**Adapter fitting: knife-edge port to clamped port**

**Who needs it and why**
- Laboratories and equipment builders own turbo pumps and valves of one flange family and chambers of the other.
- They need a short, rigid vacuum adapter, with a flange at each end, that hangs such a pump under the chamber.

**What it must fit**
- Chamber end: ISO 3669 DN100 CF. The port flange is 20 mm thick with a 120.6 mm gasket recess. It has 16 clear holes for M8 on a 130.3 mm circle, open from behind. Copper gasket 120.45 × 101.8 × 2 mm.
- Pump end: ISO 1609 DN160 ISO-K, 180 mm across and 12 mm thick. The centring ring locates on 153 mm and reaches 2 mm into the face. Claws hook in behind between 165 and 175 mm. Some users fit a bolted collar, held by a 5 mm wire ring round the rim, centred 5 mm under the face.

**Targets**
- Height, gasket included: at most 80 mm.
- Free height for spanner and claws: at least 30 mm.
- Conductance for air: at least 400 l/s.
- Working pressure: 1 bar absolute down to 1e-8 mbar.
- Helium leak rate: under 1e-9 mbar l/s. The copper joint must be testable while closed.
- Temperature: -20 to 150 °C, the range of the pump end's FKM O-ring.
- Load: a hanging pump of 20 kg. A seizing rotor twists the fitting with 3 kN m, which must not deform it permanently.
- A seized bolt must not scrap the fitting.

**Business**
- 200 a year, in batches.
- Works cost: at most €200.
- Maker: a small machine shop for vacuum parts. It has no face-grooving holder for its lathe, and dies do not pay at this volume.

# The design

**What the two ports and the pump ask**

The standards fix both sealing faces. What is left to choose is how they are joined, how the fasteners are reached, and how the twist gets from one end to the other.

- Atmosphere: on an O-ring circle of about 165 mm, 0.1 MPa gives about 2,150 N. It presses the pump on, and the pump's 200 N is a tenth of that.
- Twist: 3 kN m is the governing load.
- Flow: 400 l/s sets the bore and favours a short fitting.
- Vacuum: no crevice may open into the bore, and every wetted surface is bare metal.

**Where the size changes**

| Layout | Result |
|---|---|
| One piece from hollow bar, 180 × 95.5 × 70 mm | 10 kg of steel for a 3.35 kg fitting; turning nearly 7 kg to chips works against the cost aim |
| Stepped solid block | Bolt holes on 130.3 mm would come out inside the O-ring, so they must be blind threads; a seized bolt scraps the block |
| Two flanges and a cone up to 6 inch | Over 38 mm of height the cone is at radius 63 at 18 mm up, where an M8 nut must pass at radius 58 to go on its bolt; it also needs forming tools |
| Two flanges and a straight 4 inch tube | Nuts stay free and no forming tools are needed; chosen |

The wide pump-end plate makes the whole change of size.

**Reaching sixteen nuts under a wide plate**

The 180 mm plate overhangs the bolt circle. A bolt put in from the gap would have to be about 50 mm long plus an 8 mm head: 40 mm of flanges, a washer and a nut. That needs a 58 mm gap and a 90 mm fitting, over the limit. So the bolts come from the chamber side and the nuts are turned in the gap.

With 70 mm face to face, the gap is 70 - 20 - 12 = 38 mm. The 16 mm washers end at radius 73.2 and the claws start at 82.5, so they do not meet. A port with tapped holes needs studs.

**Bore and flow**

The flange bores and the tube's are all 95.5 mm. The aperture is 71.6 cm² × 11.6 l/s per cm² = 831 l/s. A short-tube transmission of about 0.59 leaves about 490 l/s. A 3 inch tube with a 73 mm bore would pass about 250 l/s.

**A tube wall set by the crash**

Collapse does not decide the wall. Even a long tube of 101.6 × 3.05 mm holds 2E/(1-ν²) × (t/D)³, about 115 bar. The twist does decide it.

The weakest section is the tube's end, where a 0.3 mm outside chamfer leaves 2.75 mm of contact. Shear there is 3,000,000 × 50.5 / 2,050,000 = 74 MPa. The shear yield of 304 is about 118 MPa at room temperature, 100 MPa at 100 °C and 85 MPa at 150 °C.

- A 1.65 mm wall would see 144 MPa and yield.
- A 2.1 mm wall would see 110 MPa. It would hold at room temperature, but stay twisted when hot.

I take 3.05 mm, and bore both flanges to 95.5 mm to back its whole end. Tube is commonly supplied up to 10% thin, which would raise 74 MPa to about 82 MPa, too near the hot yield to rely on. The tube order must therefore set a least wall. Fusing through this wall in one pass without filler takes much more heat close to the knife edge, so a trial weld must show full fusion and a true knife edge.

**One weld, on the vacuum side**

An outside weld would leave the socket crevice open to the bore as a slow gas source. Welds on both sides would trap gas between them. So each end gets one unbroken inside bead, fused through the tube wall.

The sockets are 101.9 mm, which leaves an open seam of 0.15 mm all round outside. The tube sits on shoulders 10 mm behind the CF face and 8 mm behind the ISO-K face, within reach of a torch through the bore. The price is an outside seam that can hold dirt and wash water.

**The copper seal**

- The knife tip lies on 115.3 mm, 0.65 mm under the face. With the flange faces touching, two tips are 1.3 mm apart, so each bites 0.35 mm into the 2 mm gasket.
- The 20° flank pushes copper outward. The 120.6 mm recess wall centres the gasket with 0.15 mm of play and then backs it.
- The flank ends in a root 1 mm wide, as wide as the turning tool, and 0.25 mm clear of the gasket.
- Two opposite slots, 1.5 mm wide and midway between holes, let helium reach the gasket's outside while the joint is closed.

**The clamped seal**

The centring wall is 153.1 mm. Its groove is 4.5 mm deep, as ISO 1609 flanges carry it. A 3 mm groove would take the stated ring's 2 mm lip and leave less to cut with small boring bars, but a ring with a lip over 3 mm would not seat. The full depth leaves 7.5 mm of plate under it and costs some boring time. The O-ring lies on the flat land outside it. The claw groove in the back runs from 165 to 175 mm, 2 mm deep, and a round rim groove of 2.5 mm radius takes the collar's wire.

**Pieces, materials and making at 200 a year**

| Piece | Material | Process | What it asks of the shape |
|---|---|---|---|
| CF flange | Stainless 304 | Forged ring, turned both sides, then drilled and slotted | Face, recess and knife edge in one chucking; slot as wide as a stock cutter |
| Tube | Stainless 304 | Sawn from 4 inch tube, ends faced | Square inner edges that close on the shoulders |
| ISO-K flange | Stainless 304 | Ring cut from plate, turned both sides | Grooves wide enough for a boring bar; 0.2 mm floor corners |
| Gasket | Oxygen-free copper | Bought | Standard size |

304 welds without filler, needs no coating and is much harder than the copper it must cut. Aluminium would save mass, but a plain aluminium edge would blunt on copper.

Without a face-grooving holder, the inner half of each ISO-K groove is cut past the spindle axis with the spindle reversed. For the claw groove that takes about 84 mm of travel beyond centre, which the shop has yet to confirm for its lathe; without it, the groove needs another tool.

The installer supplies bolts, nuts, claws, centring ring and O-ring.

**Order of assembly**

1. Inspect and degrease the three steel pieces.
2. Seat the tube on the CF flange's shoulder and tack it.
3. Put on the ISO-K flange, set the faces parallel and tack it.
4. Run both inside welds under argon, with the knife edge shielded.
5. Remove heat tint, wash and dry.
6. Bolt to the helium tester with a test gasket, test, lay in a new gasket and cap.

**Check against the brief**

| Target | Verdict |
|---|---|
| Both ports | Met: the CF end has the 120.6 mm recess and sixteen 8.4 mm holes on 130.3 mm; the ISO-K end fits the stated ring, claws and wire, and its centring groove has the standard's 4.5 mm |
| Height ≤ 80 mm | Met: 71 mm with the gasket standing 1 mm proud |
| Free height ≥ 30 mm | Met: 38 mm |
| Conductance ≥ 400 l/s | Met by calculation: about 490 l/s |
| 1 bar to 1e-8 mbar | Collapse met, about 115 bar; lowest pressure to be tested |
| Leak < 1e-9 mbar l/s | To be tested on every piece; the slots allow it with the joint closed |
| -20 to 150 °C | Materials suit it; tightness after a bake to be tested |
| 20 kg hanging | Met: 200 N against 2,150 N of closing force under vacuum; the claws carry it when vented |
| 3 kN m twist | Met by calculation for a full 3.05 mm wall if the weld fuses fully: 74 MPa, against 118 MPa at room temperature and 85 MPa at 150 °C; not shown for a thinner wall. At a friction of 0.15 the bolted joint needs about 19 kN per bolt, but A2-70 M8 yields at about 16.5 kN, so a stronger grade and its preload must be specified; weld sections, the knife edge after welding and slip of the bolted joint to be tested |
| Seized bolt | Met: through holes, no threads in the fitting |
| Cost ≤ €200 | Not costed; standard tube, ring blanks, welds without filler and a bought gasket serve it, but the shop must price a batch before release |

A pump with more than about 3.4 kN m of crash torque, the limit of a full 3.05 mm tube wall at 150 °C, needs its own anchor. Whether the claw joint slips first depends on the number of claws, which the installer takes from the pump's instructions. Each opening of the copper joint costs a new gasket.

design.py (build123d, millimetres) builds the pieces and their assembly, and ends with product, the parts list, where each made piece names the folder of its shop programs. Its other words: bodies: what moves as one, the first standing still; joins: how the copies of a body hold; order: each copy with the way it comes from, and how far; carries: the load of its use; yearly: how many are made in a year; spec: the ratings, loads, sizes and flows of such a product.

FILE: design.py
from math import radians, tan

from build123d import *


STEEL = "stainless steel 304"
LENGTH = 70  # face to face
BORE = 95.5  # through both flanges; backs the whole end of the tube
EDGE_BREAK = 0.2

# Tube, 4 x 0.120 inch
TUBE_D = 101.6
TUBE_WALL = 3.05  # bears the crash torque at 150 °C
TUBE_CHAMFER = 0.3  # clears the socket's corner
SOCKET_D = 101.9  # leaves a fine open seam outside, so that no gas is trapped
SOCKET_R = 0.4  # corner at the shoulder

# Knife-edge flange, ISO 3669 DN100 CF
CF_D = 151.6
CF_T = 20
CF_CHAMFER = 0.8
CF_SETBACK = 10  # face to the tube's shoulder under the weld
BOLT_CIRCLE = 130.3
BOLT_HOLES = 16
BOLT_HOLE_D = 8.4  # for M8
RECESS_D = 120.6  # +0.1/0; centres the gasket and backs it when the joint is bolted
KNIFE_D = 115.3
KNIFE_DEPTH = 0.65  # tip under the face
KNIFE_FLANK = 20  # air side, to the face
KNIFE_BACK = 30  # vacuum side, to the axis
ROOT_W = 1  # the flank ends in a root as wide as the turning tool, 0.25 clear of the gasket
ROOT_DEPTH = 1.3  # at the recess wall
ROOT_R = 0.1  # between root and wall
FLOOR_DEPTH = 1.2  # inside the knife edge
SLOT_W = 1.5
SLOT_DEPTH_IN = 1.3  # where it runs out in the root
SLOT_DEPTH_OUT = 3  # at the rim

# Clamp flange, ISO 1609 DN160 ISO-K
ISO_D = 180
ISO_T = 12
ISO_CHAMFER = 0.5
ISO_SETBACK = 8  # face to the tube's shoulder under the weld
MOUTH_CHAMFER = 6
CENTRING_OD = 153.1  # 153 +0.2/0; locates the centring ring
CENTRING_ID = 140
CENTRING_DEPTH = 4.5
CLAW_OD = 175  # the claw clamps hook in here
CLAW_ID = 165
CLAW_DEPTH = 2
GROOVE_R = 0.2  # floor corners of both face grooves
RIM_GROOVE_R = 2.5  # takes the retaining ring of an optional bolted collar
RIM_GROOVE_AT = 5  # under the face

# Copper gasket, ISO 3669 DN100 CF
GASKET_PLAY = 0.15  # when new; its spread to the wall under the bolts is left off
GASKET_ID = 101.8
GASKET_T = 2

GASKET_OD = RECESS_D - GASKET_PLAY
TUBE_BORE = TUBE_D - 2 * TUBE_WALL
TUBE_L = LENGTH - CF_SETBACK - ISO_SETBACK
HOLE_START = 180 / BOLT_HOLES  # the slots lie midway between holes
SLOT_END_D = RECESS_D - SLOT_W
ROOT_D = RECESS_D - 2 * ROOT_W
FLANK_DEPTH = KNIFE_DEPTH + (ROOT_D - KNIFE_D) / 2 * tan(radians(KNIFE_FLANK))
FLOOR_D = KNIFE_D - 2 * (FLOOR_DEPTH - KNIFE_DEPTH) * tan(radians(KNIFE_BACK))
KNIFE = [(FLOOR_D / 2, FLOOR_DEPTH), (KNIFE_D / 2, KNIFE_DEPTH), (ROOT_D / 2, FLANK_DEPTH)]
CF_FACE_Z = GASKET_T / 2
ISO_FACE_Z = CF_FACE_Z + LENGTH


def ring(outer, inner, z=0):
    with BuildSketch(Plane.XY.offset(z)) as face:
        Circle(outer / 2)
        Circle(inner / 2, mode=Mode.SUBTRACT)
    return face.sketch


def circles(piece, d):
    """The round edges of diameter d, from the bottom up."""
    return piece.edges().filter_by(GeomType.CIRCLE).filter_by(lambda e: abs(2 * e.radius - d) < 0.01).sort_by(Axis.Z)


def make_cf_flange():
    """Sealing face on z = 0, tube socket in the back."""
    with BuildPart() as flange:
        extrude(ring(CF_D, BORE), CF_T)
        chamfer(circles(flange, CF_D), CF_CHAMFER)
        extrude(ring(SOCKET_D, BORE, CF_SETBACK), CF_T, mode=Mode.SUBTRACT)
        fillet(circles(flange, SOCKET_D)[0], SOCKET_R)
        with BuildSketch(Plane.XZ):  # gasket recess, which leaves the knife edge standing
            Polygon((0, 0), (0, FLOOR_DEPTH), *KNIFE, (RECESS_D / 2, ROOT_DEPTH), (RECESS_D / 2, 0), align=None)
        revolve(axis=Axis.Z, mode=Mode.SUBTRACT)
        fillet(circles(flange, RECESS_D)[-1], ROOT_R)
        with PolarLocations(BOLT_CIRCLE / 2, BOLT_HOLES, HOLE_START):
            Hole(BOLT_HOLE_D / 2)
        chamfer([*circles(flange, BOLT_HOLE_D), circles(flange, SOCKET_D)[-1],
                 circles(flange, RECESS_D)[0], circles(flange, BORE)[0]], EDGE_BREAK)
        with BuildSketch(Plane.XZ):  # two opposite leak-test slots, deepening outward
            Polygon((SLOT_END_D / 2, 0), (CF_D / 2, 0), (CF_D / 2, SLOT_DEPTH_OUT), (SLOT_END_D / 2, SLOT_DEPTH_IN), align=None)
            mirror(about=Plane.YZ)
        extrude(amount=SLOT_W / 2, both=True, mode=Mode.SUBTRACT)
    return flange.part


def make_tube():
    """The bore's edges stay square, for welding without filler."""
    with BuildPart() as tube:
        extrude(ring(TUBE_D, TUBE_BORE), TUBE_L)
        chamfer(circles(tube, TUBE_D), TUBE_CHAMFER)
    return tube.part


def make_iso_flange():
    """Sealing face on z = 0, claw groove and tube socket in the back."""
    with BuildPart() as flange:
        extrude(ring(ISO_D, BORE), ISO_T)
        chamfer(circles(flange, ISO_D), ISO_CHAMFER)
        chamfer(circles(flange, BORE)[0], MOUTH_CHAMFER)
        extrude(ring(SOCKET_D, BORE, ISO_SETBACK), ISO_T, mode=Mode.SUBTRACT)
        fillet(circles(flange, SOCKET_D)[0], SOCKET_R)
        extrude(ring(CENTRING_OD, CENTRING_ID), CENTRING_DEPTH, mode=Mode.SUBTRACT)
        extrude(ring(CLAW_OD, CLAW_ID, ISO_T), -CLAW_DEPTH, mode=Mode.SUBTRACT)
        fillet([circles(flange, d)[-1] for d in (CENTRING_OD, CENTRING_ID)], GROOVE_R)
        fillet([circles(flange, d)[0] for d in (CLAW_OD, CLAW_ID)], GROOVE_R)
        chamfer([circles(flange, d)[0] for d in (CENTRING_OD, CENTRING_ID)], EDGE_BREAK)
        chamfer([circles(flange, d)[-1] for d in (CLAW_OD, CLAW_ID, SOCKET_D)], EDGE_BREAK)
        with Locations((0, 0, RIM_GROOVE_AT)):
            Torus(ISO_D / 2, RIM_GROOVE_R, mode=Mode.SUBTRACT)
        chamfer(circles(flange, ISO_D)[1:3], EDGE_BREAK)
    return flange.part


def make_gasket():
    """Middle plane on z = 0, with the bite of a knife edge in each face."""
    with BuildPart() as gasket:
        extrude(ring(GASKET_OD, GASKET_ID), GASKET_T / 2, both=True)
        with BuildSketch(Plane.XZ):
            Polygon(*KNIFE, align=None)
            mirror(about=Plane.XZ)
        revolve(axis=Axis.Z, mode=Mode.SUBTRACT)
    return gasket.part


if __name__ == "__main__":
    assembly = Compound(children=[
        Location((0, 0, CF_FACE_Z), (0, 0, HOLE_START)) * make_cf_flange(),  # CF flange-1
        Location((0, 0, CF_FACE_Z + CF_SETBACK)) * make_tube(),  # Tube-1
        Location((0, 0, ISO_FACE_Z), (180, 0, 0)) * make_iso_flange(),  # ISO flange-1
        Location((0, 0, CF_FACE_Z)) * make_gasket(),  # Gasket-1
    ])

product = {
    "name": "CF100 to ISO-K 160 vacuum adapter nipple",
    "yearly": 200,
    "pieces": {
        "CF flange": {"folder": "cf_flange", "material": STEEL, "finish": "stainless"},
        "Tube": {"folder": "tube", "material": STEEL, "finish": "stainless"},
        "ISO flange": {"folder": "iso_flange", "material": STEEL, "finish": "stainless"},
        "Gasket": {"bought": "CF copper gasket CF100", "material": "copper OFHC", "finish": "copper", "grams": 58},
    },
    "bodies": {"adapter": ["CF flange-1", "Tube-1", "ISO flange-1", "Gasket-1"]},
    "joins": [
        ["Tube-1", "CF flange-1", "weld"],  # TIG without filler, from the bore only, fused through the whole tube wall; the flush bead is a plain seam
        ["Tube-1", "ISO flange-1", "weld"],  # the same, just below the mouth's chamfer; the seams allow a pump's crash torque of 3 kN m
        ["CF flange-1", "Gasket-1", "rests"],  # the knife edge stands on the gasket; the port's bolts clamp the two
    ],
    "order": [
        {"put": ["CF flange-1"]},
        {"put": ["Tube-1"], "from": [0, 0, 1], "travel": 30},
        {"put": ["ISO flange-1"], "from": [0, 0, 1], "travel": 30},
        {"put": ["Gasket-1"], "from": [0, 0, -1], "travel": 10},  # into the recess, after welding and cleaning
    ],
    "carries": [{"on": ["ISO flange-1"], "newtons": 200}],  # the weight of a DN160 turbo pump, with the CF flange bolted to its port
    "spec": {
        "size": [ISO_D, ISO_D, ISO_FACE_Z],
        "grams": 3350,
        "mates": [["CF flange-1", "CF100 flange", [0, 0, CF_FACE_Z], [0, 0, -1]],
                  ["ISO flange-1", "ISO-K160 flange", [0, 0, ISO_FACE_Z], [0, 0, 1]],
                  ["Gasket-1", "CF100 gasket"]],
        "vacuum": ["CF flange-1", "Tube-1", "ISO flange-1", "Gasket-1"],
        "mbar": 1e-8,  # this and the temperatures are set by the FKM ring at the ISO-K end
        "bake_c": 150,
        "range_c": [-20, 150],
        "bar": 1,  # absolute: it is not rated for overpressure
        "loads": [{"in": "Tube-1", "bar": -1},
                  {"on": "ISO flange-1", "newtons": 2150, "way": [0, 0, -1]}],  # the atmosphere on the O-ring's circle
        "flows": [{"of": "air", "bar": -1, "in": [0, 0, CF_FACE_Z + 1], "out": [0, 0, ISO_FACE_Z - 1], "bore": BORE}],
    },
}
